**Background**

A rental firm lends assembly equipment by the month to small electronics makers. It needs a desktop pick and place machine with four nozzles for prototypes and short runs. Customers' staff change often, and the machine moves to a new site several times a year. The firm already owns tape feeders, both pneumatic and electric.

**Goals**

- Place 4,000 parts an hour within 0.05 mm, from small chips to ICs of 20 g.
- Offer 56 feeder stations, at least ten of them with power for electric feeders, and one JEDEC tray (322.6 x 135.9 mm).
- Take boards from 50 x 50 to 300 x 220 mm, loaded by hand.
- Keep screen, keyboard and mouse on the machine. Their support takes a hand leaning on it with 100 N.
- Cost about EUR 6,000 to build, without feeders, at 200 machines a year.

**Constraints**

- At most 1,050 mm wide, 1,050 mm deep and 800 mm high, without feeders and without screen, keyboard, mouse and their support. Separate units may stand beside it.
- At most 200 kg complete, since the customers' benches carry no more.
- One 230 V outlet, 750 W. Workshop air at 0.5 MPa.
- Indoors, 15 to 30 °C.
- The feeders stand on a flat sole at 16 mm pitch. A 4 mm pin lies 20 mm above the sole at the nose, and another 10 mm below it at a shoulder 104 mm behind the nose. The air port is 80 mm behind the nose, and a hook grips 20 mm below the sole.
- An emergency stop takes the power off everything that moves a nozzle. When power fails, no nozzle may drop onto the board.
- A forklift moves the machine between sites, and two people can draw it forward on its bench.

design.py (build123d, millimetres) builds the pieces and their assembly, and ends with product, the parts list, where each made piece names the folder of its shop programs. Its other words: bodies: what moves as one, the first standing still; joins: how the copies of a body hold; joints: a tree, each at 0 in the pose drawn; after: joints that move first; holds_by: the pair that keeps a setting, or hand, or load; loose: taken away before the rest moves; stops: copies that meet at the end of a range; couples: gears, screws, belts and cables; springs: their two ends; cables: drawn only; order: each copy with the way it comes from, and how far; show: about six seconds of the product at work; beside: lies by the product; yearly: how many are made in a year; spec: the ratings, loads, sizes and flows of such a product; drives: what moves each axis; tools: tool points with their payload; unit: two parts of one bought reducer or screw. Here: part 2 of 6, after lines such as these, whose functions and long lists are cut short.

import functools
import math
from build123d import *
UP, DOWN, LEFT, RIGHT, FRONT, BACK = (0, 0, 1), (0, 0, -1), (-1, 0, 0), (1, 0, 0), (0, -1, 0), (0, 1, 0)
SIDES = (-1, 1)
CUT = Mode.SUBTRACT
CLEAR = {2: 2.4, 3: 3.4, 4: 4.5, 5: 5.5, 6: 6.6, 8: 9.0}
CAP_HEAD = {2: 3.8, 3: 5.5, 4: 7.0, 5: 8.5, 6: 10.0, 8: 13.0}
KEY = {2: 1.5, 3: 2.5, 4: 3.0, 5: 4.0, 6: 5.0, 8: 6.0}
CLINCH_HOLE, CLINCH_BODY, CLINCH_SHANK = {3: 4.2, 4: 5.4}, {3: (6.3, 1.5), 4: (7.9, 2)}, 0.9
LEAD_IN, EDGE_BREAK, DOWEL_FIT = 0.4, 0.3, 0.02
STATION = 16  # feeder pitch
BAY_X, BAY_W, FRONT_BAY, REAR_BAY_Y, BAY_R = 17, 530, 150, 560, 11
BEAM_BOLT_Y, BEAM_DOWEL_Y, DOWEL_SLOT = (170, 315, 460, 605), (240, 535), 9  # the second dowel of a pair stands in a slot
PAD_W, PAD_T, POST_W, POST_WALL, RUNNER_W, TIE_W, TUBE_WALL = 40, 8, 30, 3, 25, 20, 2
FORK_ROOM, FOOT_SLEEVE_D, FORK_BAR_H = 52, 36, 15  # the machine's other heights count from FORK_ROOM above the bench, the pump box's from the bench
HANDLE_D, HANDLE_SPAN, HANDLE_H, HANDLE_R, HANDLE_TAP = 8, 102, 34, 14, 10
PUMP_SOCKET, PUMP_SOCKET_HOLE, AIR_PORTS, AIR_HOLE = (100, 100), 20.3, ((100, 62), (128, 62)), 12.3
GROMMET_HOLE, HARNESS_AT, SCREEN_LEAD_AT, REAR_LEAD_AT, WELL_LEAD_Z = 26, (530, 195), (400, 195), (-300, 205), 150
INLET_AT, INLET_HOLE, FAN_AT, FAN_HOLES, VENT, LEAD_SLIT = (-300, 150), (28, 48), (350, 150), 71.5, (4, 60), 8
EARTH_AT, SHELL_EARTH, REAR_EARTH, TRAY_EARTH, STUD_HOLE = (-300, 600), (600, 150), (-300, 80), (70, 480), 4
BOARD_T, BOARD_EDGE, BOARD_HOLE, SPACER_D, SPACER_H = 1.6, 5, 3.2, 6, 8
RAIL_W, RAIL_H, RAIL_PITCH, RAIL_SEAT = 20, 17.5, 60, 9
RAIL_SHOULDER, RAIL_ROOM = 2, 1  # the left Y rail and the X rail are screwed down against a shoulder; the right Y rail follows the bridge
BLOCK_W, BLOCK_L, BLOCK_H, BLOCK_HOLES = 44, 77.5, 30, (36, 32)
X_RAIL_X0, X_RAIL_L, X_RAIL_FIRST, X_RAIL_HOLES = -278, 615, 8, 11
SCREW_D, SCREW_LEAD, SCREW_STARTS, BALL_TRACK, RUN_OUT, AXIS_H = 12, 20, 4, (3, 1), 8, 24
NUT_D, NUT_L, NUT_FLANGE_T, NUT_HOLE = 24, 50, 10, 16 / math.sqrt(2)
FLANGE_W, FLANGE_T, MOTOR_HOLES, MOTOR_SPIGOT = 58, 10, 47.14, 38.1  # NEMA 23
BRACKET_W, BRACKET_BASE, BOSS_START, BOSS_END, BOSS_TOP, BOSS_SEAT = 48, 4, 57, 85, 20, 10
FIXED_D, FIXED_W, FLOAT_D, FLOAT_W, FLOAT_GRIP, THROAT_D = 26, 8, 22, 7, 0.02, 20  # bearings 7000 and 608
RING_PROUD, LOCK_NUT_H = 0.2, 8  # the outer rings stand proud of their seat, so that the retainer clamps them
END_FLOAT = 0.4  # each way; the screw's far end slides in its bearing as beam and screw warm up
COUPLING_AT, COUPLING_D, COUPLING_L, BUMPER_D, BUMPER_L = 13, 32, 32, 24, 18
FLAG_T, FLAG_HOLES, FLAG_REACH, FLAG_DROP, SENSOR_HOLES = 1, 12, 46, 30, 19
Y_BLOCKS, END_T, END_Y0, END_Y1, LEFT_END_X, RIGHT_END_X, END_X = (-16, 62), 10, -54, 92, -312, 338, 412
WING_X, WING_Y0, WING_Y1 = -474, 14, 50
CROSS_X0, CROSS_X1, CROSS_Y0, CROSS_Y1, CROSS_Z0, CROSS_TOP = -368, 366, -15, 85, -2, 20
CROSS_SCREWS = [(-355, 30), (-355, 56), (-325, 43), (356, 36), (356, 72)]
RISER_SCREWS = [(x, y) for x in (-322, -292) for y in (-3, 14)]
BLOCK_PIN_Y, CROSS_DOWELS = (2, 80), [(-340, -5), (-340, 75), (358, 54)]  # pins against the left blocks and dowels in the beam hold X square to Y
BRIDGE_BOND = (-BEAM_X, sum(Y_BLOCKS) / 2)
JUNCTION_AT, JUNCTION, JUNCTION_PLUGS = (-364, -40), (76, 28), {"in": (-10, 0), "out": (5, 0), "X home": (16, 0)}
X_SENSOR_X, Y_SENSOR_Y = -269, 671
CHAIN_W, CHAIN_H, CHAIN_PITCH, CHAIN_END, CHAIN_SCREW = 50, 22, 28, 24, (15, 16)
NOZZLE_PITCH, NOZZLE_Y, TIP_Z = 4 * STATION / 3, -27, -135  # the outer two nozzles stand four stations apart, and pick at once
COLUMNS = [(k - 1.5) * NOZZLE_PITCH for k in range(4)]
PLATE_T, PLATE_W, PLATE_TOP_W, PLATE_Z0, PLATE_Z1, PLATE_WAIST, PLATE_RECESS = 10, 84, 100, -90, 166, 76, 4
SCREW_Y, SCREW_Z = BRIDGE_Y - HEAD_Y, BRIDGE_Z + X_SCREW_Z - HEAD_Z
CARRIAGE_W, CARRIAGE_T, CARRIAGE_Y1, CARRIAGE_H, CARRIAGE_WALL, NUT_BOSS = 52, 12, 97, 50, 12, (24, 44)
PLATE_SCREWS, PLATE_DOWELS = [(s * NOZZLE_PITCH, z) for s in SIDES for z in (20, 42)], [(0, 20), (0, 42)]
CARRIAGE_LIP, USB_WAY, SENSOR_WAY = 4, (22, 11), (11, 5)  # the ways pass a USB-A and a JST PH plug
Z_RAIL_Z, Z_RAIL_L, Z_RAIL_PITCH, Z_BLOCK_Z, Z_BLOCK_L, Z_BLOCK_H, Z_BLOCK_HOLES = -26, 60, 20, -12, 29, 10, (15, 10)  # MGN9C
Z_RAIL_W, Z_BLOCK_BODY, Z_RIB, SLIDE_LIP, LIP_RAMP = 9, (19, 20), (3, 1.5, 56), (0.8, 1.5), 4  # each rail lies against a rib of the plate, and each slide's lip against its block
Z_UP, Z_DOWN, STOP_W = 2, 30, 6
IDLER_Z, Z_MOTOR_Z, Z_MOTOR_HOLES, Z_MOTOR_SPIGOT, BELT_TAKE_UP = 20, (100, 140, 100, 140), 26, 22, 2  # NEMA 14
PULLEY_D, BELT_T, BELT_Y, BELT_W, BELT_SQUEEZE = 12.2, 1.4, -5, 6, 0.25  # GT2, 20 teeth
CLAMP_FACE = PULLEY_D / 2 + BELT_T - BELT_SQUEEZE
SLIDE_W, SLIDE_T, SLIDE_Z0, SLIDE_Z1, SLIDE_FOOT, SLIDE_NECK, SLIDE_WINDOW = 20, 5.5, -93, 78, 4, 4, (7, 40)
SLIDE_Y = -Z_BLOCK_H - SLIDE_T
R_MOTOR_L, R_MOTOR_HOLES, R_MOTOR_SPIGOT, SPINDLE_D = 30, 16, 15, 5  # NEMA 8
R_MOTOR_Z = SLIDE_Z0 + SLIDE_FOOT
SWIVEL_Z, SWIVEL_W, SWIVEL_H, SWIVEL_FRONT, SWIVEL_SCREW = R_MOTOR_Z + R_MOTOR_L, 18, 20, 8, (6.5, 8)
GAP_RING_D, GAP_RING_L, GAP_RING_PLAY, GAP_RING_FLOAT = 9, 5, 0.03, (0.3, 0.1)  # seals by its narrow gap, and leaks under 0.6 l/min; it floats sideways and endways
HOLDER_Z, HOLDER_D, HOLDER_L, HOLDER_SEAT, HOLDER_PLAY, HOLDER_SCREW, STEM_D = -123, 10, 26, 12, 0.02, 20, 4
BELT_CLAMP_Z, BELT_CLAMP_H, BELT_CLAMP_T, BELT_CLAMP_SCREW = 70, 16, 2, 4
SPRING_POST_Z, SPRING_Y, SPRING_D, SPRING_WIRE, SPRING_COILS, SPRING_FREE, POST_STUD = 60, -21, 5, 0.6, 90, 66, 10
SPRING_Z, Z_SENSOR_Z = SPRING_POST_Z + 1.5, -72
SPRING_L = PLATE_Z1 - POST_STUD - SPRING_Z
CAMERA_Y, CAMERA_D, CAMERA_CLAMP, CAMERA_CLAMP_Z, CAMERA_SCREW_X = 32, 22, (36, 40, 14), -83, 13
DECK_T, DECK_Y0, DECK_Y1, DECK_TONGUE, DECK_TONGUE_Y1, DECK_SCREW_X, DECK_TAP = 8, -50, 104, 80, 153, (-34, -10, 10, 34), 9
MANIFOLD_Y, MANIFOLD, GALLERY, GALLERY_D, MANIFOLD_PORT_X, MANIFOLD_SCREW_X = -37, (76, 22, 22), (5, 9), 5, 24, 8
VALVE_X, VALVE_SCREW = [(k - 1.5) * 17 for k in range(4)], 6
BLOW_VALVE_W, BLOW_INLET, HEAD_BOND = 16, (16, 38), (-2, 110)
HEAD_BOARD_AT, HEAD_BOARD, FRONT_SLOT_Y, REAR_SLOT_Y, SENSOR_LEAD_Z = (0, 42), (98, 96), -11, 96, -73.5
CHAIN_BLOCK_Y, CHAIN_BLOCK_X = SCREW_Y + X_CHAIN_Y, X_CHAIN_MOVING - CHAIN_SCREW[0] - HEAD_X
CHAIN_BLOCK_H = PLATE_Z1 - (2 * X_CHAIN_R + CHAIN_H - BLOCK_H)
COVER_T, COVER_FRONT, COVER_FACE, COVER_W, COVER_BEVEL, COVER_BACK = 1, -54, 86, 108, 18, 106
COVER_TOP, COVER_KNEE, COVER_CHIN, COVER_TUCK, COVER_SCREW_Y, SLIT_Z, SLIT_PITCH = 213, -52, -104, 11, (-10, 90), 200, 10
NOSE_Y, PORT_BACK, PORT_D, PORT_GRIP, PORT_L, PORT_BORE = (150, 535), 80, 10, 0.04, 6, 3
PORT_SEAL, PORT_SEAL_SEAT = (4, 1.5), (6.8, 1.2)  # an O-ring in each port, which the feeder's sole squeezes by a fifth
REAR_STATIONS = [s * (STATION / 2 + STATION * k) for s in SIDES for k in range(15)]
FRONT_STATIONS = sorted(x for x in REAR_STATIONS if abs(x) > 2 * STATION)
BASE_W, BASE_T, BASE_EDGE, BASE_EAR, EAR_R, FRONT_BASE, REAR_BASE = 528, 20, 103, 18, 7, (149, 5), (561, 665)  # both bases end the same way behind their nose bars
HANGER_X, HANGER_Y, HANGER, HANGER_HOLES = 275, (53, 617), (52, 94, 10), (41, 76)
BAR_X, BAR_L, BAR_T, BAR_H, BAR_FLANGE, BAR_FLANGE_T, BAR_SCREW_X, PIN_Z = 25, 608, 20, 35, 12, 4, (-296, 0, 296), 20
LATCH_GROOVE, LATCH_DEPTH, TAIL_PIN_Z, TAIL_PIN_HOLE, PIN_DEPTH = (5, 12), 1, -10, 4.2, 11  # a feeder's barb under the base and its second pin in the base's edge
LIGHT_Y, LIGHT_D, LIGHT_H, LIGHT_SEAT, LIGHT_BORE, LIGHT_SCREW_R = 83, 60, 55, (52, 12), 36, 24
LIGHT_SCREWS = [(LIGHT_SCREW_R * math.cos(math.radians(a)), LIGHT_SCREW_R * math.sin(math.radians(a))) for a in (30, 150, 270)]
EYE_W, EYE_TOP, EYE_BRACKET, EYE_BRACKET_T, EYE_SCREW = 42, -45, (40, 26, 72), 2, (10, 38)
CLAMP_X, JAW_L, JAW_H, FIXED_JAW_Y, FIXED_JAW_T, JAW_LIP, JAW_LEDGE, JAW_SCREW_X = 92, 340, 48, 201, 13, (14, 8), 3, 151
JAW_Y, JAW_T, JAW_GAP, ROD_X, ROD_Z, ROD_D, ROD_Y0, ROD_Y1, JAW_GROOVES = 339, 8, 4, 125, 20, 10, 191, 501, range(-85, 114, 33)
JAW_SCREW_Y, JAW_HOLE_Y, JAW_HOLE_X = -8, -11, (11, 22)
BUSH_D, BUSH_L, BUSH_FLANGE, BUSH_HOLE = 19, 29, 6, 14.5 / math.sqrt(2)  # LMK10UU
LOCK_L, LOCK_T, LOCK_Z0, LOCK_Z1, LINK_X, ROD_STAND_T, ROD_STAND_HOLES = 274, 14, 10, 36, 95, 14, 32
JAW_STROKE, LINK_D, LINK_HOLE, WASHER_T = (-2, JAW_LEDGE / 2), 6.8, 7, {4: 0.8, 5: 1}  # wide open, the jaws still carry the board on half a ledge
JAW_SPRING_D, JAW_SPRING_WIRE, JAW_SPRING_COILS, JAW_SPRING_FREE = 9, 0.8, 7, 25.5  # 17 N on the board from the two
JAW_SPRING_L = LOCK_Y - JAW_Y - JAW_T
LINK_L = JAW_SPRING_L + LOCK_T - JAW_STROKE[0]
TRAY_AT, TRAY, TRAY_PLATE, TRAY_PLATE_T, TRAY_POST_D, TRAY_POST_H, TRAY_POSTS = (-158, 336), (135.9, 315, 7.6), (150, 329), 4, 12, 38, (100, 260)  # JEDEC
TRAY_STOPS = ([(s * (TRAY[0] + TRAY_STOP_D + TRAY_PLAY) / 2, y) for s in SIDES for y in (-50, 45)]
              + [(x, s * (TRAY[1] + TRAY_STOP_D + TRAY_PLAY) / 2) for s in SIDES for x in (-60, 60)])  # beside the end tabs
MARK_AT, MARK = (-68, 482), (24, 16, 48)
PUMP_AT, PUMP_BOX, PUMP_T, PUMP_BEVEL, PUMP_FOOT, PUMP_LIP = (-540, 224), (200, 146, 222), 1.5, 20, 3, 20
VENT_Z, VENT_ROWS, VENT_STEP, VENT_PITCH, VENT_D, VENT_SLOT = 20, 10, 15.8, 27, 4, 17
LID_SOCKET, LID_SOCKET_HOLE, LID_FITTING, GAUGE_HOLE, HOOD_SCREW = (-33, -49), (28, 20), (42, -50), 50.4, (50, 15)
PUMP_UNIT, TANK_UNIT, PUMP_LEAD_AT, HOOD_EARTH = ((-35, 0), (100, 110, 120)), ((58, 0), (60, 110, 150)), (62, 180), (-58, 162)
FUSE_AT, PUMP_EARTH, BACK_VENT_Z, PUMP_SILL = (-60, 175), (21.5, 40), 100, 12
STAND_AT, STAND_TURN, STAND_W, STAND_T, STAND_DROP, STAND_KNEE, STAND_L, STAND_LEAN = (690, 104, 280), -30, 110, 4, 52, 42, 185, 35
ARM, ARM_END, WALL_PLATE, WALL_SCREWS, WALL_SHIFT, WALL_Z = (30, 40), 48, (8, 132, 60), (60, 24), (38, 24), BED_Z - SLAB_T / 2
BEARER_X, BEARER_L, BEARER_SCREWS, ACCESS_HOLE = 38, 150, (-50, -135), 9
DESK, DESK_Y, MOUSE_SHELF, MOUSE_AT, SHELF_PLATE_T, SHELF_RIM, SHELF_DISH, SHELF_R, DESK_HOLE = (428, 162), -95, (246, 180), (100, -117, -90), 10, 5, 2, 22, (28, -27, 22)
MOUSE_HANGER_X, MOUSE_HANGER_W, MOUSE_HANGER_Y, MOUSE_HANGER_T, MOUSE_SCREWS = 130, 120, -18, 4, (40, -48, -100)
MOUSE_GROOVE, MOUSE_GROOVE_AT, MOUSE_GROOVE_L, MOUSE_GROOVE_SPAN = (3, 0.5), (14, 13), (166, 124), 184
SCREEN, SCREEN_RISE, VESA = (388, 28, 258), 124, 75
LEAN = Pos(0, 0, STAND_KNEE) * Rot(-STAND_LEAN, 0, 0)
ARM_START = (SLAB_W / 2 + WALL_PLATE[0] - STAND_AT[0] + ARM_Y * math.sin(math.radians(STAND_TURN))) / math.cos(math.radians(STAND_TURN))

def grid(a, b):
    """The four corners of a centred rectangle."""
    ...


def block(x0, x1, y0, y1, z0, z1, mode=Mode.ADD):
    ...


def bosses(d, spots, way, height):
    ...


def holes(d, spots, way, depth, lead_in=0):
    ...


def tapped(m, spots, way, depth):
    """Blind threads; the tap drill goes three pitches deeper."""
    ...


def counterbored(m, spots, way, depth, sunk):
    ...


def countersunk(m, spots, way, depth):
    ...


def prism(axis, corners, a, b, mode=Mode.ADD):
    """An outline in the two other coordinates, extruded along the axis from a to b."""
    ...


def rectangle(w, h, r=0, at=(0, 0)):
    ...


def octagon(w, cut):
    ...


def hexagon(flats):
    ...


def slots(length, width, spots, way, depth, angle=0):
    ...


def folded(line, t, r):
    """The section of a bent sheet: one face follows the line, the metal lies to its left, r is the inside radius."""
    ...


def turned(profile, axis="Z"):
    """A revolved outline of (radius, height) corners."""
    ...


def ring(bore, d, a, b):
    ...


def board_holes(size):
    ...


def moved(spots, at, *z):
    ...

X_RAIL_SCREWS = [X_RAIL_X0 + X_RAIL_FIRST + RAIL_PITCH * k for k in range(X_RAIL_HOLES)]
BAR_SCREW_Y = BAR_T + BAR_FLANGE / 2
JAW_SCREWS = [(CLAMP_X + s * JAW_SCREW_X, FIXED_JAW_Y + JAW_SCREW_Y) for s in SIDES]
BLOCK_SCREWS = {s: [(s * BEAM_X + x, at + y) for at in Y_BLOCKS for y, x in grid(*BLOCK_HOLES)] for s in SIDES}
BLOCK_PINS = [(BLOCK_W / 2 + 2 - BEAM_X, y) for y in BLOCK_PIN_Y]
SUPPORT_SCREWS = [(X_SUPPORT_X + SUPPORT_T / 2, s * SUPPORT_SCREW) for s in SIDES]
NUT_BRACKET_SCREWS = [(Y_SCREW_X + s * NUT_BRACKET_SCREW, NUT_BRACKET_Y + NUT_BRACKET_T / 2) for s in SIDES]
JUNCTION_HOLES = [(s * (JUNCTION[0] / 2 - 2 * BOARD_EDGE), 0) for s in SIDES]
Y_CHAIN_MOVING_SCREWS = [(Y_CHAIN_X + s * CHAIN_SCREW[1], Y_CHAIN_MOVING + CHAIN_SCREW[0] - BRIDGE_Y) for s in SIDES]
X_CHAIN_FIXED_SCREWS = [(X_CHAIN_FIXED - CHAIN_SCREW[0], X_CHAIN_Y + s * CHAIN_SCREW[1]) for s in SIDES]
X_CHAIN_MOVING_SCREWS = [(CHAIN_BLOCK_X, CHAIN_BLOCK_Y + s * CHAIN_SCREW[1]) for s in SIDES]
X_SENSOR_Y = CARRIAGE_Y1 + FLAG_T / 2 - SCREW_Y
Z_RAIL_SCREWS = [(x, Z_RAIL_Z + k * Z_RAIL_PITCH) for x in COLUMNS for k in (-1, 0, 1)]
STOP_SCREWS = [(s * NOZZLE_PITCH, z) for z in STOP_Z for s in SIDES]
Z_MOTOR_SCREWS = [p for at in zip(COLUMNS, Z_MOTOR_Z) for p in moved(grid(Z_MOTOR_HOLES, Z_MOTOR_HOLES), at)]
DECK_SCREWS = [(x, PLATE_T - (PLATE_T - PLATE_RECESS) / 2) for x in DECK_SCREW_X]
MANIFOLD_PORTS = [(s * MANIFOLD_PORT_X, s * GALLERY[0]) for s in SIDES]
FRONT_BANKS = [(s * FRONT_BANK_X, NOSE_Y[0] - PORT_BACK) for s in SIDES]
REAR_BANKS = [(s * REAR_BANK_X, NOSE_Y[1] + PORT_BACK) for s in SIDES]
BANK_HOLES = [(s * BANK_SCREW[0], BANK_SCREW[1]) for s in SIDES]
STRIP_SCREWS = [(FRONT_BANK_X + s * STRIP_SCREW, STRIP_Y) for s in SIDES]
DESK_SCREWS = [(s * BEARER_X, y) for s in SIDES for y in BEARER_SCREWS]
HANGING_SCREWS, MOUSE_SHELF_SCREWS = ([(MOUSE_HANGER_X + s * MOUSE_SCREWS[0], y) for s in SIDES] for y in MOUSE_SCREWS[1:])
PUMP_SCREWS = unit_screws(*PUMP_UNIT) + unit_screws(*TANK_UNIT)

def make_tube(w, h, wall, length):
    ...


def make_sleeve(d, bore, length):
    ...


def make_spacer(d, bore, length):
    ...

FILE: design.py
# ---------------------------------------------------------------- bridge

def make_left_end_plate():
    with BuildPart() as plate:
        prism("Z", [(LEFT_END_X, END_Y0, 3), (LEFT_END_X, END_Y1, 3), (-END_X, END_Y1, 3), (-END_X, WING_Y1, 8), (WING_X, WING_Y1, 3), (WING_X, WING_Y0, 3), (-END_X, WING_Y0, 8), (-END_X, END_Y0, 3)], 0, END_T)
        holes(CLEAR[5], moved(BLOCK_SCREWS[-1] + [p for p in RISER_SCREWS if p[0] < LEFT_END_X], (0, 0), END_T), UP, END_T)
        counterbored(5, moved(NUT_BRACKET_SCREWS, (0, 0), END_T), UP, END_T, 5.5)
        holes(5, [(x, y, END_T) for x, y in CROSS_SCREWS if x < 0], UP, END_T)
        holes(6 - DOWEL_FIT, [(x, y, END_T) for x, y in CROSS_DOWELS if x < 0], UP, END_T, LEAD_IN)
        holes(4 - DOWEL_FIT, moved(BLOCK_PINS, (0, 0), END_T), UP, END_T, LEAD_IN)
        holes(4, moved(Y_CHAIN_MOVING_SCREWS + [BRIDGE_BOND], (0, 0), END_T), UP, END_T)
        holes(3, moved(JUNCTION_HOLES, JUNCTION_AT, END_T), UP, END_T)
    return plate.part


def make_right_end_plate():
    with BuildPart() as plate:
        prism("Z", rectangle(END_X - RIGHT_END_X, END_Y1 - END_Y0, 3, ((END_X + RIGHT_END_X) / 2, (END_Y0 + END_Y1) / 2)), 0, END_T)
        holes(CLEAR[5], moved(BLOCK_SCREWS[1] + SUPPORT_SCREWS, (0, 0), END_T), UP, END_T)
        holes(5, [(x, y, END_T) for x, y in CROSS_SCREWS if x > 0], UP, END_T)
        holes(6 - DOWEL_FIT, [(x, y, END_T) for x, y in CROSS_DOWELS if x > 0], UP, END_T, LEAD_IN)
    return plate.part


def make_bridge_beam():
    with BuildPart() as beam:
        block(CROSS_X0, CROSS_X1, CROSS_Y0, CROSS_Y1, CROSS_Z0, CROSS_TOP)
        block(CROSS_X0, LEFT_END_X + 0.2, CROSS_Y0, CROSS_Y1, CROSS_Z0, END_T, CUT)
        block(RIGHT_END_X - 0.2, CROSS_X1, CROSS_Y0, CROSS_Y1, CROSS_Z0, END_T, CUT)
        block(X_RAIL_X0, X_RAIL_X0 + X_RAIL_L, CROSS_Y0, -RAIL_W / 2, CROSS_TOP, CROSS_TOP + RAIL_SHOULDER)
        holes(6 + DOWEL_FIT, moved(CROSS_DOWELS[::2], (0, 0), END_T), DOWN, CROSS_TOP - END_T, LEAD_IN)
        slots(DOWEL_SLOT, 6 + DOWEL_FIT, [(*CROSS_DOWELS[1], END_T)], DOWN, CROSS_TOP - END_T, 90)
        tapped(5, [(x, 0, CROSS_TOP) for x in X_RAIL_SCREWS], UP, 13)
        holes(CLEAR[5], moved(RISER_SCREWS + SUPPORT_SCREWS, (0, 0), CROSS_TOP), UP, CROSS_TOP - CROSS_Z0)
        counterbored(5, moved(CROSS_SCREWS, (0, 0), CROSS_TOP), UP, CROSS_TOP - END_T, 5.5)
        tapped(4, moved(X_CHAIN_FIXED_SCREWS, (0, 0), CROSS_TOP), UP, 10)
        tapped(3, [(X_SENSOR_X + s * SENSOR_HOLES / 2, X_SENSOR_Y, CROSS_TOP) for s in SIDES], UP, 8)
    return beam.part


def make_carriage():
    w, (boss_l, boss_w) = CARRIAGE_W / 2, NUT_BOSS
    with BuildPart() as carriage:
        block(-w, w, PLATE_T, CARRIAGE_Y1, 0, CARRIAGE_T)
        block(-w, w, SCREW_Y + BLOCK_W / 2, CARRIAGE_Y1, -CARRIAGE_LIP, 0)  # lies against the block's datum side
        block(-w, w, PLATE_T, PLATE_T + CARRIAGE_WALL, 0, CARRIAGE_H)
        block(-boss_l / 2, boss_l / 2, SCREW_Y - boss_w / 2, SCREW_Y + boss_w / 2, 0, CARRIAGE_H)
        holes(NUT_D + 0.1, [(-boss_l / 2, SCREW_Y, SCREW_Z)], LEFT, boss_l, LEAD_IN)
        tapped(4, [(-boss_l / 2, SCREW_Y + y, SCREW_Z + z) for y, z in grid(2 * NUT_HOLE, 2 * NUT_HOLE)], LEFT, 12)
        counterbored(5, moved(grid(*BLOCK_HOLES), (0, SCREW_Y), CARRIAGE_T), UP, CARRIAGE_T, 5)
        slots(*USB_WAY, [(0, CAMERA_Y + 2, CARRIAGE_T)], UP, CARRIAGE_T, 90)  # way for the camera lead
        holes(CLEAR[4], [(x, PLATE_T, z) for x, z in PLATE_SCREWS], FRONT, CARRIAGE_WALL)
        holes(4 - DOWEL_FIT, [(x, PLATE_T, z) for x, z in PLATE_DOWELS], FRONT, CARRIAGE_WALL, LEAD_IN)
        tapped(3, [(x, CARRIAGE_Y1, CARRIAGE_T / 2) for x in (0, FLAG_HOLES)], BACK, 6.5)
    return carriage.part


# ---------------------------------------------------------------- head

def make_head_plate():
    w, top = PLATE_W / 2, PLATE_TOP_W / 2
    with BuildPart() as plate:
        prism("Y", [(-w, PLATE_Z0, 3), (w, PLATE_Z0, 3), (w, PLATE_WAIST - 12, 12), (top, PLATE_WAIST - 4), (top, PLATE_Z1), (-top, PLATE_Z1), (-top, PLATE_WAIST - 4), (-w, PLATE_WAIST - 12, 12)], 0, PLATE_T)
        block(-top, top, 0, PLATE_RECESS, PLATE_WAIST, PLATE_Z1, CUT)
        with Locations(*[(x + (Z_RAIL_W + Z_RIB[0]) / 2, -Z_RIB[1] / 2, Z_RAIL_Z) for x in COLUMNS]):
            Box(*Z_RIB)
        slots(Z_MOTOR_SPIGOT + 0.2 + BELT_TAKE_UP, Z_MOTOR_SPIGOT + 0.2, [(x, 0, z) for x, z in zip(COLUMNS, Z_MOTOR_Z)], FRONT, PLATE_T, 90)
        slots(CLEAR[3] + BELT_TAKE_UP, CLEAR[3], [(x, 0, z) for x, z in Z_MOTOR_SCREWS], FRONT, PLATE_T, 90)
        holes(3, [(x, 0, z) for x, z in Z_RAIL_SCREWS + STOP_SCREWS + [(x, z) for x in COLUMNS for z in (IDLER_Z, Z_SENSOR_Z + 4)]], FRONT, PLATE_T)
        slots(*SENSOR_WAY, [(x, 0, SENSOR_LEAD_Z) for x in COLUMNS], FRONT, PLATE_T)
        holes(4, [(x, 0, z) for x, z in PLATE_SCREWS], FRONT, PLATE_T)
        holes(4 + DOWEL_FIT, [(x, PLATE_T, z) for x, z in PLATE_DOWELS], BACK, PLATE_T, LEAD_IN)
        holes(CLEAR[3], [(s * CAMERA_SCREW_X, 0, CAMERA_CLAMP_Z) for s in SIDES], FRONT, PLATE_T)
        tapped(3, moved(DECK_SCREWS, (0, 0), PLATE_Z1), UP, DECK_TAP)
    return plate.part


def make_slide_stop():
    with BuildPart() as stop:
        block(-PLATE_W / 2, PLATE_W / 2, -STOP_W, 0, -STOP_W / 2, STOP_W / 2)
        holes(CLEAR[3], [(s * NOZZLE_PITCH, -STOP_W, 0) for s in SIDES], FRONT, STOP_W)
    return stop.part


def make_slide():
    w, back, belt = SLIDE_W / 2, -Z_BLOCK_H, CLAMP_FACE
    lip, (low, high) = w + SLIDE_LIP[0], (Z_BLOCK_Z + s * Z_BLOCK_BODY[0] / 2 for s in SIDES)
    with BuildPart() as slide:
        side = [(w, SLIDE_Z0), (w, SLIDE_NECK - 2), (belt, SLIDE_NECK + 2, 6), (belt, SLIDE_Z1)]
        prism("Y", side + [(-x, *rest) for x, *rest in side[::-1]], SLIDE_Y, back)
        prism("Y", [(w, low - LIP_RAMP), (lip, low), (lip, high), (w, high + LIP_RAMP)], SLIDE_Y, back)
        block(Z_BLOCK_BODY[1] / 2, lip, back, back + SLIDE_LIP[1], low, high)
        block(-w, w, NOZZLE_Y - w - 1, back, SLIDE_Z0, R_MOTOR_Z)
        block(0, PULLEY_D / 2, back, BELT_Y + BELT_W / 2, BELT_CLAMP_Z - BELT_CLAMP_H / 2, SLIDE_Z1)  # the anvil inside the belt
        slots(SLIDE_WINDOW[1], SLIDE_WINDOW[0], [(0, SLIDE_Y, IDLER_Z + (Z_DOWN - Z_UP) / 2)], FRONT, SLIDE_T, 90)
        holes(CLEAR[3], [(x, SLIDE_Y, Z_BLOCK_Z + z) for x, z in grid(*Z_BLOCK_HOLES)], FRONT, SLIDE_T)
        holes(4.5, [(0, SLIDE_Y, Z_SENSOR_Z - 3)], FRONT, SLIDE_T)  # home mark
        holes(2, [(s * SWIVEL_SCREW[0], SLIDE_Y, SWIVEL_Z + SWIVEL_SCREW[1]) for s in SIDES], FRONT, SLIDE_T)
        holes(3, [(0, SLIDE_Y, SPRING_POST_Z)], FRONT, SLIDE_T)
        holes(R_MOTOR_SPIGOT + 0.03, [(0, NOZZLE_Y, SLIDE_Z0)], DOWN, SLIDE_FOOT)
        holes(CLEAR[2], moved(grid(R_MOTOR_HOLES, R_MOTOR_HOLES), (0, NOZZLE_Y), SLIDE_Z0), DOWN, SLIDE_FOOT)
        tapped(2, [(belt, SLIDE_Y + SLIDE_T / 2, BELT_CLAMP_Z + s * BELT_CLAMP_SCREW) for s in SIDES], RIGHT, 5)
    return slide.part


def make_belt_clamp():
    with BuildPart() as clamp:
        prism("Z", rectangle(BELT_Y + BELT_W / 2 - SLIDE_Y + 1, BELT_CLAMP_H, 1, ((BELT_Y + BELT_W / 2 + SLIDE_Y - 1) / 2, 0)), 0, BELT_CLAMP_T)
        holes(CLEAR[2], [(SLIDE_Y + SLIDE_T / 2, s * BELT_CLAMP_SCREW, 0) for s in SIDES], DOWN, BELT_CLAMP_T)
    return clamp.part


def make_swivel_block():
    """Leads the vacuum into the turning spindle; the seal floats between its counterbore and the motor's back."""
    with BuildPart() as swivel:
        block(-SWIVEL_W / 2, SWIVEL_W / 2, -SWIVEL_FRONT, SLIDE_Y - NOZZLE_Y, 0, SWIVEL_H)
        holes(GAP_RING_D + 2 * GAP_RING_FLOAT[0], [(0, 0, 0)], DOWN, GAP_RING_L + GAP_RING_FLOAT[1], EDGE_BREAK)
        holes(SPINDLE_D + 0.8, [(0, 0, 0)], DOWN, 11)
        holes(5, [(0, 0, SWIVEL_H)], UP, SWIVEL_H)
        holes(CLEAR[2], [(s * SWIVEL_SCREW[0], -SWIVEL_FRONT, SWIVEL_SCREW[1]) for s in SIDES], FRONT, SWIVEL_FRONT + SLIDE_Y - NOZZLE_Y)
    return swivel.part


def make_spindle_seal():
    """A gap ring: the spindle centres it, the vacuum draws it onto the counterbore's floor, and nothing presses on the spindle."""
    with BuildPart() as seal:
        turned(ring(SPINDLE_D + GAP_RING_PLAY, GAP_RING_D, 0, GAP_RING_L))
        chamfer(seal.edges().filter_by(GeomType.CIRCLE), EDGE_BREAK)
    return seal.part


def make_nozzle_holder():
    r, stem, spindle = HOLDER_D / 2, STEM_D / 2, (SPINDLE_D + HOLDER_PLAY) / 2
    with BuildPart() as holder:
        turned([(stem + LEAD_IN, 0), (r - 0.5, 0), (r, 0.5), (r, HOLDER_L - 0.5), (r - 0.5, HOLDER_L), (spindle + LEAD_IN, HOLDER_L), (spindle, HOLDER_L - LEAD_IN),
                (spindle, HOLDER_L - HOLDER_SEAT), (stem, HOLDER_L - HOLDER_SEAT - 1), (stem, LEAD_IN)])
        holes(3, [(0, -r, HOLDER_SCREW)], FRONT, r)
    return holder.part


def make_slide_spring():
    return make_sleeve(SPRING_D, SPRING_D - 2 * SPRING_WIRE, SPRING_L)


def make_camera_clamp():
    w, deep, high = CAMERA_CLAMP
    with BuildPart() as clamp:
        prism("Z", [(-w / 2, 0), (w / 2, 0), (w / 2, deep, 6), (-w / 2, deep, 6)], -high / 2, high / 2)
        holes(CAMERA_D + 0.1, [(0, CAMERA_Y - PLATE_T, -high / 2)], DOWN, high, LEAD_IN)
        tapped(3, [(s * CAMERA_SCREW_X, 0, 0) for s in SIDES], FRONT, 8)
        holes(4, [(0, deep, 0)], BACK, deep - CAMERA_Y + PLATE_T)
    return clamp.part


def make_deck():
    w, nose, tongue = COVER_W / 2 - COVER_T, COVER_FACE / 2 - 1, DECK_TONGUE / 2
    with BuildPart() as deck:
        prism("Z", [(-nose, DECK_Y0), (nose, DECK_Y0), (w, DECK_Y0 + COVER_BEVEL), (w, DECK_Y1, 3), (tongue, DECK_Y1, 7), (tongue, DECK_TONGUE_Y1, 5),
                    (-tongue, DECK_TONGUE_Y1, 5), (-tongue, DECK_Y1, 7), (-w, DECK_Y1, 3), (-w, DECK_Y0 + COVER_BEVEL)], 0, DECK_T)
        prism("Z", rectangle(64, 56, 8, (0, 50)), 0, DECK_T, CUT)
        slots(84, 8, [(0, FRONT_SLOT_Y, DECK_T)], UP, DECK_T)  # ways for the leads
        slots(68, 8, [(0, REAR_SLOT_Y, DECK_T)], UP, DECK_T)
        slots(40, 20, [(-22, CHAIN_BLOCK_Y, DECK_T)], UP, DECK_T, 90)
        counterbored(3, moved(DECK_SCREWS + [(s * MANIFOLD_SCREW_X, MANIFOLD_Y) for s in SIDES], (0, 0), DECK_T), UP, DECK_T, 3.5)
        holes(12, moved(MANIFOLD_PORTS, (0, MANIFOLD_Y), DECK_T), UP, DECK_T)
        holes(3, moved(board_holes(HEAD_BOARD), HEAD_BOARD_AT, DECK_T) + [(x, SPRING_Y, DECK_T) for x in COLUMNS], UP, DECK_T)
        holes(4, moved(X_CHAIN_MOVING_SCREWS + [HEAD_BOND], (0, 0), DECK_T), UP, DECK_T)
        for s in SIDES:
            tapped(3, [(s * w, y, DECK_T / 2) for y in COVER_SCREW_Y], (s, 0, 0), 6.5)
    return deck.part


def make_chain_block():
    with BuildPart() as spacer:
        prism("Z", rectangle(16, CHAIN_W - 2, 2), 0, CHAIN_BLOCK_H)
        holes(CLEAR[4], [(0, s * CHAIN_SCREW[1], CHAIN_BLOCK_H) for s in SIDES], UP, CHAIN_BLOCK_H)
    return spacer.part


def make_manifold():
    """Two galleries, vacuum in front and blow-off air behind, with a port from each to every valve."""
    length, deep, high = MANIFOLD
    with BuildPart() as manifold:
        block(-length / 2, length / 2, -deep / 2, deep / 2, 0, high)
        holes(GALLERY_D, [(length / 2, s * GALLERY[0], GALLERY[1]) for s in SIDES], RIGHT, length)
        for end in SIDES:
            holes(6, [(end * length / 2, s * GALLERY[0], GALLERY[1]) for s in SIDES], (end, 0, 0), 8)
        holes(5, moved(MANIFOLD_PORTS, (0, 0), high), UP, 6)
        holes(4.2, moved(MANIFOLD_PORTS, (0, 0), high), UP, high - GALLERY[1])
        tapped(3, [(s * MANIFOLD_SCREW_X, 0, high) for s in SIDES], UP, 7)
        holes(1.5, [(x, s * GALLERY[0], 0) for x in VALVE_X for s in SIDES], DOWN, GALLERY[1])
        tapped(2, [(x + s * VALVE_SCREW, 0, 0) for x in VALVE_X for s in SIDES], DOWN, 5)
    return manifold.part


def make_head_cover():
    t, face, w, bevel = COVER_T, COVER_FACE / 2, COVER_W / 2, COVER_FRONT + COVER_BEVEL
    flat, eaves, hem = face - 2, COVER_TOP - t - 0.2, PLATE_Z1 - 1
    chin = COVER_FRONT + (COVER_KNEE - COVER_CHIN) * math.tan(math.radians(COVER_TUCK))
    flank = Vector(w - face, COVER_BEVEL).normalized()
    edge = [Vector(face, COVER_FRONT) + flank * 1.5 * t + Vector(flank.Y, -flank.X) * reach for reach in (3 * t, -3 * t)]  # square to the flank, just past its bend
    relief = [(p.X, p.Y) for p in edge] + [(-p.X, p.Y) for p in edge[::-1]]
    with BuildPart() as cover:
        prism("Z", folded([(-w, COVER_BACK), (-w, bevel), (-face, COVER_FRONT), (face, COVER_FRONT), (w, bevel), (w, COVER_BACK)], t, t), COVER_CHIN + 2, eaves)
        prism("X", [(COVER_BACK, hem), (18, hem, 4), (4, 88, 10), (-22, 70, 10), (-22, COVER_CHIN + 14, 4), (-28, COVER_CHIN), (COVER_BACK, COVER_CHIN)], -w, w, CUT)
        prism("Z", relief, COVER_CHIN, COVER_KNEE + 2, CUT)  # beside the chin
        prism("Z", relief, COVER_TOP - 3 * t, COVER_TOP, CUT)  # beside the roof
        prism("X", folded([(COVER_BACK, COVER_TOP), (COVER_FRONT, COVER_TOP), (COVER_FRONT, COVER_KNEE), (chin, COVER_CHIN)], t, t), -flat, flat)
        prism("Z", [(-flat, COVER_FRONT + 3), (flat, COVER_FRONT + 3), (face + 1, COVER_FRONT + 3), (w, bevel), (w, COVER_BACK), (-w, COVER_BACK), (-w, bevel), (-face - 1, COVER_FRONT + 3)], COVER_TOP - t, COVER_TOP)
        slots(8, 2, [(k * SLIT_PITCH, COVER_FRONT, SLIT_Z) for k in range(-2, 3)], FRONT, t, 45)
        for s in SIDES:
            holes(CLEAR[3], [(s * w, y, PLATE_Z1 + DECK_T / 2) for y in COVER_SCREW_Y], (s, 0, 0), t)
    return cover.part


# ---------------------------------------------------------------- feeder bases and upward camera

def feeder_base(stations, banks, nose_y, ends, hanger_y):
    """The plate with its two ears; each station has a port, a hole in the edge for the feeder's second pin, and the groove for its barb."""
    (inner, outer), w, ear = ends, BASE_W / 2, BASE_W / 2 - BASE_EAR
    out = math.copysign(1, outer - inner)
    edge, port_y = nose_y + out * BASE_EDGE, nose_y + out * PORT_BACK
    groove_w, groove_y = LATCH_GROOVE[1] - LATCH_GROOVE[0], edge - out * sum(LATCH_GROOVE) / 2
    prism("Z", [(-w, inner, BAY_R + 1), (w, inner, BAY_R + 1), (w, outer, 2), (ear, outer, 2), (ear, edge, EAR_R), (-ear, edge, EAR_R), (-ear, outer, 2), (-w, outer, 2)][::int(out)], -BASE_T, 0)
    holes(PORT_D, [(x, port_y, 0) for x in stations], UP, PORT_L, EDGE_BREAK)
    holes(PORT_BORE + 0.4, [(x, port_y, 0) for x in stations], UP, BASE_T)
    holes(TAIL_PIN_HOLE, [(x, edge, TAIL_PIN_Z) for x in stations], (0, out, 0), PIN_DEPTH, LEAD_IN)
    for x, _ in banks:
        slots(STATION * len(stations) / 2 + groove_w, groove_w, [(x, groove_y, -BASE_T)], DOWN, LATCH_DEPTH)
    holes(5, [(s * (HANGER_X - HANGER_HOLES[0] / 2), hanger_y + t * HANGER_HOLES[1] / 2, 0) for s in SIDES for t in SIDES], UP, BASE_T)
    tapped(4, [(x + across, y - out * along, -BASE_T) for x, y in banks for across, along in BANK_HOLES], DOWN, 10)


def make_front_base():
    with BuildPart() as base:
        feeder_base(FRONT_STATIONS, FRONT_BANKS, NOSE_Y[0], FRONT_BASE, HANGER_Y[0])
        holes(LIGHT_BORE, [(0, LIGHT_Y, 0)], UP, BASE_T)
        holes(CLEAR[3], moved(LIGHT_SCREWS, (0, LIGHT_Y), 0), UP, BASE_T)
        tapped(4, [(s * EYE_SCREW[0], LIGHT_Y + EYE_SCREW[1], -BASE_T) for s in SIDES] + moved(STRIP_SCREWS, (0, 0), -BASE_T), DOWN, 10)
    return base.part


def make_rear_base():
    with BuildPart() as base:
        feeder_base(REAR_STATIONS, REAR_BANKS, NOSE_Y[1], REAR_BASE, HANGER_Y[1])
    return base.part


def make_port_bush():
    r, seat, deep = (PORT_D + PORT_GRIP) / 2, PORT_SEAL_SEAT[0] / 2, PORT_SEAL_SEAT[1]
    with BuildPart() as bush:
        turned([(PORT_BORE / 2, -PORT_L), (r - 0.3, -PORT_L), (r, 0.8 - PORT_L), (r, 0), (seat, 0), (seat, -deep), (PORT_BORE / 2, -deep)])
    return bush.part


def make_hanger():
    with BuildPart() as hanger:
        prism("Z", rectangle(*HANGER[:2], 3), 0, HANGER[2])
        holes(CLEAR[5], moved(grid(*HANGER_HOLES), (0, 0), HANGER[2]), UP, HANGER[2])
    return hanger.part


def make_nose_bar():
    """Takes the feeders' locating pins."""
    with BuildPart() as bar:
        prism("X", [(0, 0), (BAR_T + BAR_FLANGE, 0), (BAR_T + BAR_FLANGE, BAR_FLANGE_T), (BAR_T, BAR_FLANGE_T), (BAR_T, BAR_H), (0, BAR_H)], -BAR_L / 2, BAR_L / 2)
        holes(4.1, [(STATION * k, 0, PIN_Z) for k in range(-15, 16)], FRONT, PIN_DEPTH, LEAD_IN)
        holes(CLEAR[4], [(x, BAR_SCREW_Y, 0) for x in BAR_SCREW_X], DOWN, BAR_FLANGE_T)
    return bar.part


def make_light_housing():
    r, seat = LIGHT_D / 2, LIGHT_SEAT[0] / 2
    with BuildPart() as housing:
        turned([(LIGHT_BORE / 2, 0), (r, 0), (r, LIGHT_H - 0.5), (r - 0.5, LIGHT_H), (seat + 0.5, LIGHT_H), (seat, LIGHT_H - 0.5), (seat, LIGHT_H - LIGHT_SEAT[1]), (LIGHT_BORE / 2, LIGHT_H - LIGHT_SEAT[1])])
        tapped(3, moved(LIGHT_SCREWS, (0, 0), 0), DOWN, 8)
    return housing.part


def make_camera_bracket():
    (w, lip, high), t, y = EYE_BRACKET, EYE_BRACKET_T, EYE_W / 2
    with BuildPart() as bracket:
        prism("X", folded([(y + lip, 0), (y, 0), (y, -high)], t, t), -w / 2, w / 2)
        holes(CLEAR[4], [(s * EYE_SCREW[0], EYE_SCREW[1], 0) for s in SIDES], UP, t)
        holes(CLEAR[3], [(s * EYE_SCREW[0], y, EYE_TOP - 15) for s in SIDES], FRONT, t)
    return bracket.part

# ---------------------------------------------------------------- board clamp and tray

def make_fixed_jaw():
    y0, y1, (lip, lip_t) = -FIXED_JAW_T, 0, JAW_LIP
    with BuildPart() as jaw:
        prism("X", [(y0, 0), (y1, 0), (y1, JAW_H - BOARD_T), (y1 - JAW_LEDGE, JAW_H - BOARD_T), (y1 - JAW_LEDGE, JAW_H), (y0 - lip, JAW_H), (y0 - lip, JAW_H - lip_t), (y0, JAW_H - lip_t)], -JAW_L / 2, JAW_L / 2)
        counterbored(4, moved(JAW_SCREWS, (-CLAMP_X, -FIXED_JAW_Y), JAW_H), UP, JAW_H, 8)
        holes(ROD_D + 0.02, [(s * ROD_X, y1, ROD_Z) for s in SIDES], BACK, FIXED_JAW_T, LEAD_IN)
        for x in JAW_GROOVES:
            block(x - 1, x + 1, y0 - lip, y1, JAW_H - 0.5, JAW_H, CUT)
        fields = [x for x in JAW_GROOVES[:-1] if not x < 0 < x + JAW_GROOVES.step]  # the middle one carries the mark screw
        holes(2.5, [(x + along, JAW_HOLE_Y, JAW_H) for x in fields for along in JAW_HOLE_X], UP, 4)
        tapped(4, [(0, JAW_HOLE_Y + 1, JAW_H)], UP, 10)
    return jaw.part


def make_moving_jaw():
    with BuildPart() as jaw:
        prism("X", [(0, JAW_GAP), (JAW_T, JAW_GAP), (JAW_T, JAW_H), (JAW_LEDGE, JAW_H), (JAW_LEDGE, JAW_H - BOARD_T), (0, JAW_H - BOARD_T)], -JAW_L / 2, JAW_L / 2)
        holes(BUSH_D + 0.1, [(s * ROD_X, 0, ROD_Z) for s in SIDES], FRONT, JAW_T, LEAD_IN)
        holes(4, [(s * ROD_X + t * BUSH_HOLE, 0, ROD_Z + t * BUSH_HOLE) for s in SIDES for t in SIDES] + [(s * LINK_X, 0, ROD_Z) for s in SIDES], FRONT, JAW_T)
    return jaw.part


def make_lock_bar():
    with BuildPart() as bar:
        block(-LOCK_L / 2, LOCK_L / 2, 0, LOCK_T, LOCK_Z0, LOCK_Z1)
        holes(ROD_D + 0.1, [(s * ROD_X, 0, ROD_Z) for s in SIDES], FRONT, LOCK_T, LEAD_IN)
        holes(LINK_HOLE, [(s * LINK_X, 0, ROD_Z) for s in SIDES], FRONT, LOCK_T, LEAD_IN)
        holes(4, [(s * ROD_X, LOCK_T / 2, LOCK_Z1) for s in SIDES], UP, LOCK_Z1 - ROD_Z)
    return bar.part


def make_jaw_link():
    return make_spacer(LINK_D, CLEAR[4], LINK_L)


def make_jaw_spring():
    return make_sleeve(JAW_SPRING_D, JAW_SPRING_D - 2 * JAW_SPRING_WIRE, JAW_SPRING_L)


def make_tray_plate():
    with BuildPart() as plate:
        prism("Z", rectangle(*TRAY_PLATE, 4), 0, TRAY_PLATE_T)
        countersunk(4, moved(grid(*TRAY_POSTS), (0, 0), TRAY_PLATE_T), UP, TRAY_PLATE_T)
        holes(3, moved(TRAY_STOPS, (0, 0), 0), DOWN, TRAY_PLATE_T)
    return plate.part


def make_tray_post():
    return make_spacer(TRAY_POST_D, CLEAR[4], TRAY_POST_H)


def make_mark_post():
    """Its bright screw head is the machine's reference mark."""
    with BuildPart() as post:
        prism("Z", rectangle(*MARK[:2], 1), 0, MARK[2])
        counterbored(4, [(0, 0, MARK[2])], UP, MARK[2], 8)
    return post.part


# ---------------------------------------------------------------- pump box

def pump_wall(y):
    """An end wall, which is welded into the hood at both sides and along the top."""
    w, top, r = PUMP_BOX[0] / 2 - PUMP_T, PUMP_BOX[2] - PUMP_T, 2 * PUMP_T
    slope = PUMP_BEVEL - PUMP_T * (2 - math.sqrt(2))
    prism("Y", [(-w, PUMP_FOOT), (w, PUMP_FOOT), (w, top - slope, r), (w - slope, top, r), (slope - w, top, r), (-w, top - slope, r)], y, y + PUMP_T)


def make_pump_front():
    d, rows = PUMP_BOX[1] / 2, [VENT_Z + VENT_STEP * k for k in range(VENT_ROWS)]
    with BuildPart() as front:
        pump_wall(-d)
        holes(VENT_D, [((k - 3) * VENT_PITCH + VENT_D / 2, -d, z) for k in range(6) for z in rows], FRONT, PUMP_T)
        slots(VENT_SLOT, VENT_D, [((k - 2.5) * VENT_PITCH + VENT_D / 2, -d, z) for k in range(6) for z in rows], FRONT, PUMP_T)
    return front.part


def make_pump_back():
    d = PUMP_BOX[1] / 2
    with BuildPart() as back:
        pump_wall(d - PUMP_T)
        holes(AIR_HOLE, [(FUSE_AT[0], d, FUSE_AT[1])], BACK, PUMP_T)
        slots(VENT[1], VENT[0], [(3 * VENT[0] * k, d, BACK_VENT_Z) for k in range(-6, 7)], BACK, PUMP_T, 90)
        holes(GROMMET_HOLE, [(PUMP_LEAD_AT[0], d, PUMP_LEAD_AT[1])], BACK, PUMP_T)
        holes(CLEAR[3], [(s * HOOD_SCREW[0], d, HOOD_SCREW[1]) for s in SIDES], BACK, PUMP_T)
    return back.part


def make_pump_chassis():
    (wide, deep, _), t = PUMP_BOX, PUMP_T
    w, d, flat = wide / 2 - t, deep / 2, wide / 2 - 3 * t
    with BuildPart() as chassis:
        prism("X", folded([(t - d, PUMP_FOOT + PUMP_SILL), (t - d, PUMP_FOOT), (d - t, PUMP_FOOT), (d - t, PUMP_FOOT + PUMP_LIP)], t, t), -flat, flat)
        prism("Y", folded([(-w, PUMP_FOOT + PUMP_LIP), (-w, PUMP_FOOT), (w, PUMP_FOOT), (w, PUMP_FOOT + PUMP_LIP)], t, t), 3 * t - d, d - 3 * t)
        holes(CLINCH_HOLE[3], [(s * HOOD_SCREW[0], d - t, HOOD_SCREW[1]) for s in SIDES], BACK, t)
        holes(CLEAR[4], moved(PUMP_SCREWS, (0, 0), PUMP_FOOT), DOWN, t)
        holes(STUD_HOLE, [(*PUMP_EARTH, PUMP_FOOT)], DOWN, t)
        for s in SIDES:
            holes(CLINCH_HOLE[3], [(s * w, k * HOOD_SCREW[0], HOOD_SCREW[1]) for k in SIDES], (s, 0, 0), t)
    return chassis.part


def make_pump_hood():
    (wide, deep, high), t = PUMP_BOX, PUMP_T
    w, lid, eaves = wide / 2, wide / 2 - PUMP_BEVEL, high - PUMP_BEVEL
    with BuildPart() as hood:
        prism("Y", folded([(w, PUMP_FOOT), (w, eaves), (lid, high), (-lid, high), (-w, eaves), (-w, PUMP_FOOT)], t, t), -deep / 2, deep / 2)
        holes(CLEAR[4], [(s * HANDLE_SPAN / 2, 0, high) for s in SIDES], UP, t)
        holes(GAUGE_HOLE, [(0, 0, high)], UP, t)
        holes(STUD_HOLE, [(w, *HOOD_EARTH)], RIGHT, t)  # earth stud
        holes(AIR_HOLE, [(*LID_FITTING, high)], UP, t)
        prism("Z", rectangle(*LID_SOCKET_HOLE, 1, LID_SOCKET), high - t, high, CUT)  # IEC 60320 C14
        for s in SIDES:
            holes(CLEAR[3], [(s * w, k * HOOD_SCREW[0], HOOD_SCREW[1]) for k in SIDES], (s, 0, 0), t)
    return hood.part


# ---------------------------------------------------------------- computer stand

def make_wall_plate():
    t, w, h = WALL_PLATE
    with BuildPart() as plate:
        prism("Z", rectangle(w, h, 6), 0, t)
        holes(CLEAR[6], moved(grid(*WALL_SCREWS), (WALL_SHIFT[1], 0), 0), DOWN, t)
    return plate.part


def make_stand_arm():
    (w, h), skew = ARM, math.tan(math.radians(STAND_TURN))
    with BuildPart() as arm:
        prism("X", rectangle(w, h, 1.5 * TUBE_WALL), ARM_START - w, ARM_END)
        prism("X", rectangle(w - 2 * TUBE_WALL, h - 2 * TUBE_WALL, TUBE_WALL / 2), ARM_START - w, ARM_END, CUT)
        prism("Z", [(ARM_START + w * skew, w), (ARM_START - w * skew, -w), (ARM_START - 2 * w, -w), (ARM_START - 2 * w, w)], -h, h, CUT)
    return arm.part


def make_stand_post():
    lean = math.radians(STAND_LEAN)
    with BuildPart() as post:
        prism("X", folded([(STAND_L * math.sin(lean), STAND_KNEE + STAND_L * math.cos(lean)), (0, STAND_KNEE), (0, -STAND_DROP)], STAND_T, STAND_T), -STAND_W / 2, STAND_W / 2)
        with Locations(LEAN):
            holes(CLEAR[4], [(x, 0, SCREEN_RISE + z) for x, z in grid(VESA, VESA)], FRONT, STAND_T)  # VESA 75
    return post.part


def make_desk_bearer():
    with BuildPart() as bearer:
        add(make_tube(TIE_W, TIE_W, TUBE_WALL, BEARER_L))
        holes(CLEAR[4], [(0, TIE_W / 2, -y) for y in BEARER_SCREWS], BACK, TUBE_WALL)
        holes(ACCESS_HOLE, [(0, -TIE_W / 2, -y) for y in BEARER_SCREWS], FRONT, TUBE_WALL)  # lets the screw and its key in
    return bearer.part


def dished_shelf(size, screws):
    prism("Z", rectangle(*size, SHELF_R), 0, SHELF_PLATE_T)
    prism("Z", rectangle(size[0] - 2 * SHELF_RIM, size[1] - 2 * SHELF_RIM, SHELF_R - SHELF_RIM), SHELF_PLATE_T - SHELF_DISH, SHELF_PLATE_T, CUT)
    holes(4, moved(screws, (0, 0), 0), DOWN, 5.2)
    holes(3.3, moved(screws, (0, 0), 0), DOWN, 6.4)


def make_keyboard_shelf():
    with BuildPart() as shelf:
        dished_shelf(DESK, moved(DESK_SCREWS + HANGING_SCREWS, (0, -DESK_Y)))
        holes(DESK_HOLE[2], [(DESK_HOLE[0], DESK_HOLE[1] - DESK_Y - SHELF_RIM, 0)], DOWN, SHELF_PLATE_T)
    return shelf.part


def make_mouse_shelf():
    with BuildPart() as shelf:
        dished_shelf(MOUSE_SHELF, moved(MOUSE_SHELF_SCREWS, (-MOUSE_AT[0], -MOUSE_AT[1])))
        (width, depth), floor = MOUSE_GROOVE, SHELF_PLATE_T - SHELF_DISH
        slots(MOUSE_GROOVE_L[0], width, [(*MOUSE_GROOVE_AT, floor)], UP, depth)
        slots(MOUSE_GROOVE_L[1], width, moved([(s * MOUSE_GROOVE_SPAN / 2, 0) for s in SIDES], MOUSE_GROOVE_AT, floor), UP, depth, 90)
    return shelf.part


def make_shelf_hanger():
    t, low = MOUSE_HANGER_T, MOUSE_AT[2] - MOUSE_HANGER_T
    with BuildPart() as hanger:
        prism("X", folded([(MOUSE_SCREWS[2] - 12, low), (MOUSE_HANGER_Y, low), (MOUSE_HANGER_Y, 0), (MOUSE_SCREWS[1] - 12, 0)], t, t), -MOUSE_HANGER_W / 2, MOUSE_HANGER_W / 2)
        holes(CLEAR[4], [(s * MOUSE_SCREWS[0], y, z) for s in SIDES for y, z in ((MOUSE_SCREWS[1], 0), (MOUSE_SCREWS[2], low + t))], UP, t)
        holes(ACCESS_HOLE, [(s * MOUSE_SCREWS[0], MOUSE_SCREWS[1], low) for s in SIDES], DOWN, t)
    return hanger.part


# ---------------------------------------------------------------- standard parts

@functools.cache
def make_screw(standard, m, length):
    r, tip = m / 2, 0.12 * m
    shank = [(0, -length), (r - tip, -length), (r, tip - length)]
    head, top, key = {"ISO4762": ([(r, 0), (CAP_HEAD[m] / 2, 0), (CAP_HEAD[m] / 2, 0.9 * m), (0.45 * CAP_HEAD[m], m)], m, KEY[m]),
                      "ISO7380": ([(r, 0), (0.95 * m, 0), (0.95 * m, 0.08 * m), (0.86 * m, 0.22 * m), (0.39 * m, 0.55 * m)], 0.55 * m, 0.64 * m),
                      "ISO10642": ([(r, -0.62 * m), (1.12 * m, 0)], 0, 0.64 * m),
                      "ISO4026": ([(r, 0)], 0, 0.5 * m)}[standard]
    with BuildPart() as screw:
        turned(shank + head + [(0, top)])
        prism("Z", hexagon(key), top - (0.55 if standard == "ISO4762" else 0.4) * m, top, CUT)
    return screw.part


def make_nut(d, flats, high):
    with BuildPart() as nut:
        prism("Z", hexagon(flats), 0, high)
        holes(d, [(0, 0, 0)], DOWN, high)
    return nut.part


def make_stop_nut():
    with BuildPart() as nut:
        prism("Z", hexagon(7), 0, 3.2)
        turned([(2, 3.2), (3.3, 3.2), (2.8, 5), (2, 5)])
        holes(4, [(0, 0, 0)], DOWN, 3.2)
    return nut.part


def make_clinch_nut(m):
    (d, high), shank = CLINCH_BODY[m], CLINCH_HOLE[m] / 2
    with BuildPart() as nut:
        turned([(m / 2, -CLINCH_SHANK), (shank, -CLINCH_SHANK), (shank, 0), (d / 2, 0), (d / 2, high), (m / 2, high)])
    return nut.part


def make_lock_nut():
    with BuildPart() as nut:
        prism("Z", octagon(16, 2), 0, LOCK_NUT_H)
        holes(10, [(0, 0, 0)], DOWN, LOCK_NUT_H)
        prism("X", [(y, LOCK_NUT_H / 2 + z) for y, z in hexagon(1.5)], 6.5, 8, CUT)  # socket of its set screw
    return nut.part


def make_pin(d, length):
    with BuildPart() as pin:
        Cylinder(d / 2, length, align=(Align.CENTER, Align.CENTER, Align.MIN))
        chamfer(pin.edges().filter_by(GeomType.CIRCLE), 0.1 * d)
    return pin.part


def make_e_clip():
    with BuildPart() as clip:
        turned(ring(6, 12.3, 0, 0.7))
        prism("Z", [(0, -2.6), (7, -4), (7, 4), (0, 2.6)], 0, 0.7, CUT)
    return clip.part


def make_o_ring(bore, cord):
    with BuildPart() as seal:
        Torus((bore + cord) / 2, cord / 2)
    return seal.part


def make_levelling_foot():
    with BuildPart() as foot:
        turned([(0, 0), (20, 0), (20, 5), (9, 10), (4, 10), (4, FORK_ROOM + 38), (0, FORK_ROOM + 38)])
    return foot.part


def make_rubber_foot():
    with BuildPart() as foot:
        turned([(0, -PUMP_FOOT), (6.8, -PUMP_FOOT), (8, 0), (0, 0)])
    return foot.part


def make_grommet():
    with BuildPart() as grommet:
        turned([(10.5, 2), (15, 2), (15, 0), (GROMMET_HOLE / 2, 0), (GROMMET_HOLE / 2, -2), (14, -2), (14, -4), (10.5, -4)])
    return grommet.part


# ---------------------------------------------------------------- bought guides and drives

def rail_section(w, h, play=0):
    x, waist = w / 2 + play, 0.36 * w + play
    return [(x, 0), (x, 0.25 * h + play), (waist, 0.4 * h + play), (waist, 0.58 * h - play), (x, 0.73 * h - play), (x, 0.92 * h + play), (x - 0.08 * h, h + play),
            (0.08 * h - x, h + play), (-x, 0.92 * h + play), (-x, 0.73 * h - play), (-waist, 0.58 * h - play), (-waist, 0.4 * h + play), (-x, 0.25 * h + play), (-x, 0)]


def make_rail(start, length, screws):
    with BuildPart() as rail:
        prism("X", rail_section(RAIL_W, RAIL_H), start, start + length)
        holes(6, [(x, 0, RAIL_H) for x in screws], UP, RAIL_H)
        holes(9.5, [(x, 0, RAIL_H) for x in screws], UP, RAIL_H - RAIL_SEAT)
    return rail.part


def make_rail_cap():
    with BuildPart() as cap:
        bosses(9.54, [(0, 0, -2.5)], UP, 2.4)
    return cap.part


def make_rail_block():
    with BuildPart() as runner:
        block(-25.25, 25.25, -BLOCK_W / 2, BLOCK_W / 2, 4.6, BLOCK_H)
        prism("X", [(-21.5, 5), (21.5, 5), (21.5, 27), (19, 29.4), (-19, 29.4), (-21.5, 27)], -BLOCK_L / 2, BLOCK_L / 2)
        prism("X", rail_section(RAIL_W, RAIL_H, 0.03), -BLOCK_L, BLOCK_L, CUT)
        holes(5, moved(grid(*BLOCK_HOLES), (0, 0), BLOCK_H), UP, 6)
        bosses(7, [(BLOCK_L / 2, 0, 24)], RIGHT, 5)  # grease nipple
    return runner.part


def make_ball_screw(length):
    """The ends are machined to order: coupling, M10 x 1 and fixed journal at one, floating journal and clip groove at the other."""
    shoulder, end, r = length - END_FLOAT, length + FLOAT_W + END_FLOAT, SCREW_D / 2
    width, depth = BALL_TRACK
    tracks = [corner for x in range(BOSS_END + RUN_OUT, length - RUN_OUT, SCREW_LEAD // SCREW_STARTS) for corner in ((r, x - width / 2), (r - depth, x), (r, x + width / 2))]
    with BuildPart() as screw:
        turned([(0, 31), (3.5, 31), (4, 31.5), (4, 46), (5, 46), (5, BOSS_END), (r, BOSS_END), *tracks,
                (r, shoulder), (4, shoulder), (4, end), (3, end), (3, end + 0.75), (4, end + 0.75), (4, end + 2.5), (3.5, end + 3), (0, end + 3)], "X")
    return screw.part


def make_ball_nut():
    with BuildPart() as nut:
        turned([(SCREW_D / 2 + 0.03, -NUT_FLANGE_T), (21, -NUT_FLANGE_T), (21, 0), (NUT_D / 2, 0), (NUT_D / 2, NUT_L - NUT_FLANGE_T), (SCREW_D / 2 + 0.03, NUT_L - NUT_FLANGE_T)], "X")
        for s in SIDES:
            block(-NUT_FLANGE_T, 0, -21, 21, s * 15, s * 21, CUT)
        holes(CLEAR[4], [(0, *p) for p in grid(2 * NUT_HOLE, 2 * NUT_HOLE)], RIGHT, NUT_FLANGE_T)
    return nut.part


def make_coupling():
    r = COUPLING_D / 2
    with BuildPart() as coupling:
        turned([(4, 0), (r, 0), (r, 11), (r - 4, 11), (r - 4, 12.5), (r, 12.5), (r, 19.5), (r - 4, 19.5), (r - 4, 21), (r, 21), (r, COUPLING_L), (4, COUPLING_L)], "X")
        for x0, x1 in ((0, 11), (21, COUPLING_L)):
            block(x0, x1, -r, 0, -0.5, 0.5, CUT)
            holes(6, [((x0 + x1) / 2, -10, r)], UP, 8)
    return coupling.part


def make_bumper():
    with BuildPart() as bumper:
        turned([(7, -2.5), (THROAT_D / 2 + 0.3, -2.5), (THROAT_D / 2 + 0.3, 0), (BUMPER_D / 2, 0), (BUMPER_D / 2, BUMPER_L, 1.5), (7, BUMPER_L)], "X")
    return bumper.part


def make_axis_motor():
    with BuildPart() as motor:
        prism("X", rectangle(57, 57, 4), -5, 0)
        prism("X", octagon(57, 15.5), -12, -5)
        prism("X", octagon(56, 15.5), -72, -12)
        prism("X", octagon(57, 15.5), -96, -72)  # encoder cap
        bosses(MOTOR_SPIGOT, [(0, 0, 0)], RIGHT, 1.6)
        holes(CLEAR[4], [(0, *p) for p in grid(MOTOR_HOLES, MOTOR_HOLES)], RIGHT, 5)
        holes(8.06, [(1.6, 0, 0)], RIGHT, 71.7)
    return motor.part


def make_shaft(d, a, b, flat=None, bore=0):
    with BuildPart() as shaft:
        turned(ring(bore, d, a, b))
        if flat:
            block(-d, d, -d, 0.5 - d / 2, *flat, CUT)
    return shaft.part


def make_slot_sensor():
    with BuildPart() as sensor:
        block(-12.5, 12.5, -6.5, 6.5, 0, 3)
        block(-3.5, 3.5, -6.5, 6.5, 0, 12)
        block(-3.5, 3.5, -2.5, 2.5, 4, 12, CUT)
        holes(CLEAR[3], [(s * SENSOR_HOLES / 2, 0, 3) for s in SIDES], UP, 3)
    return sensor.part
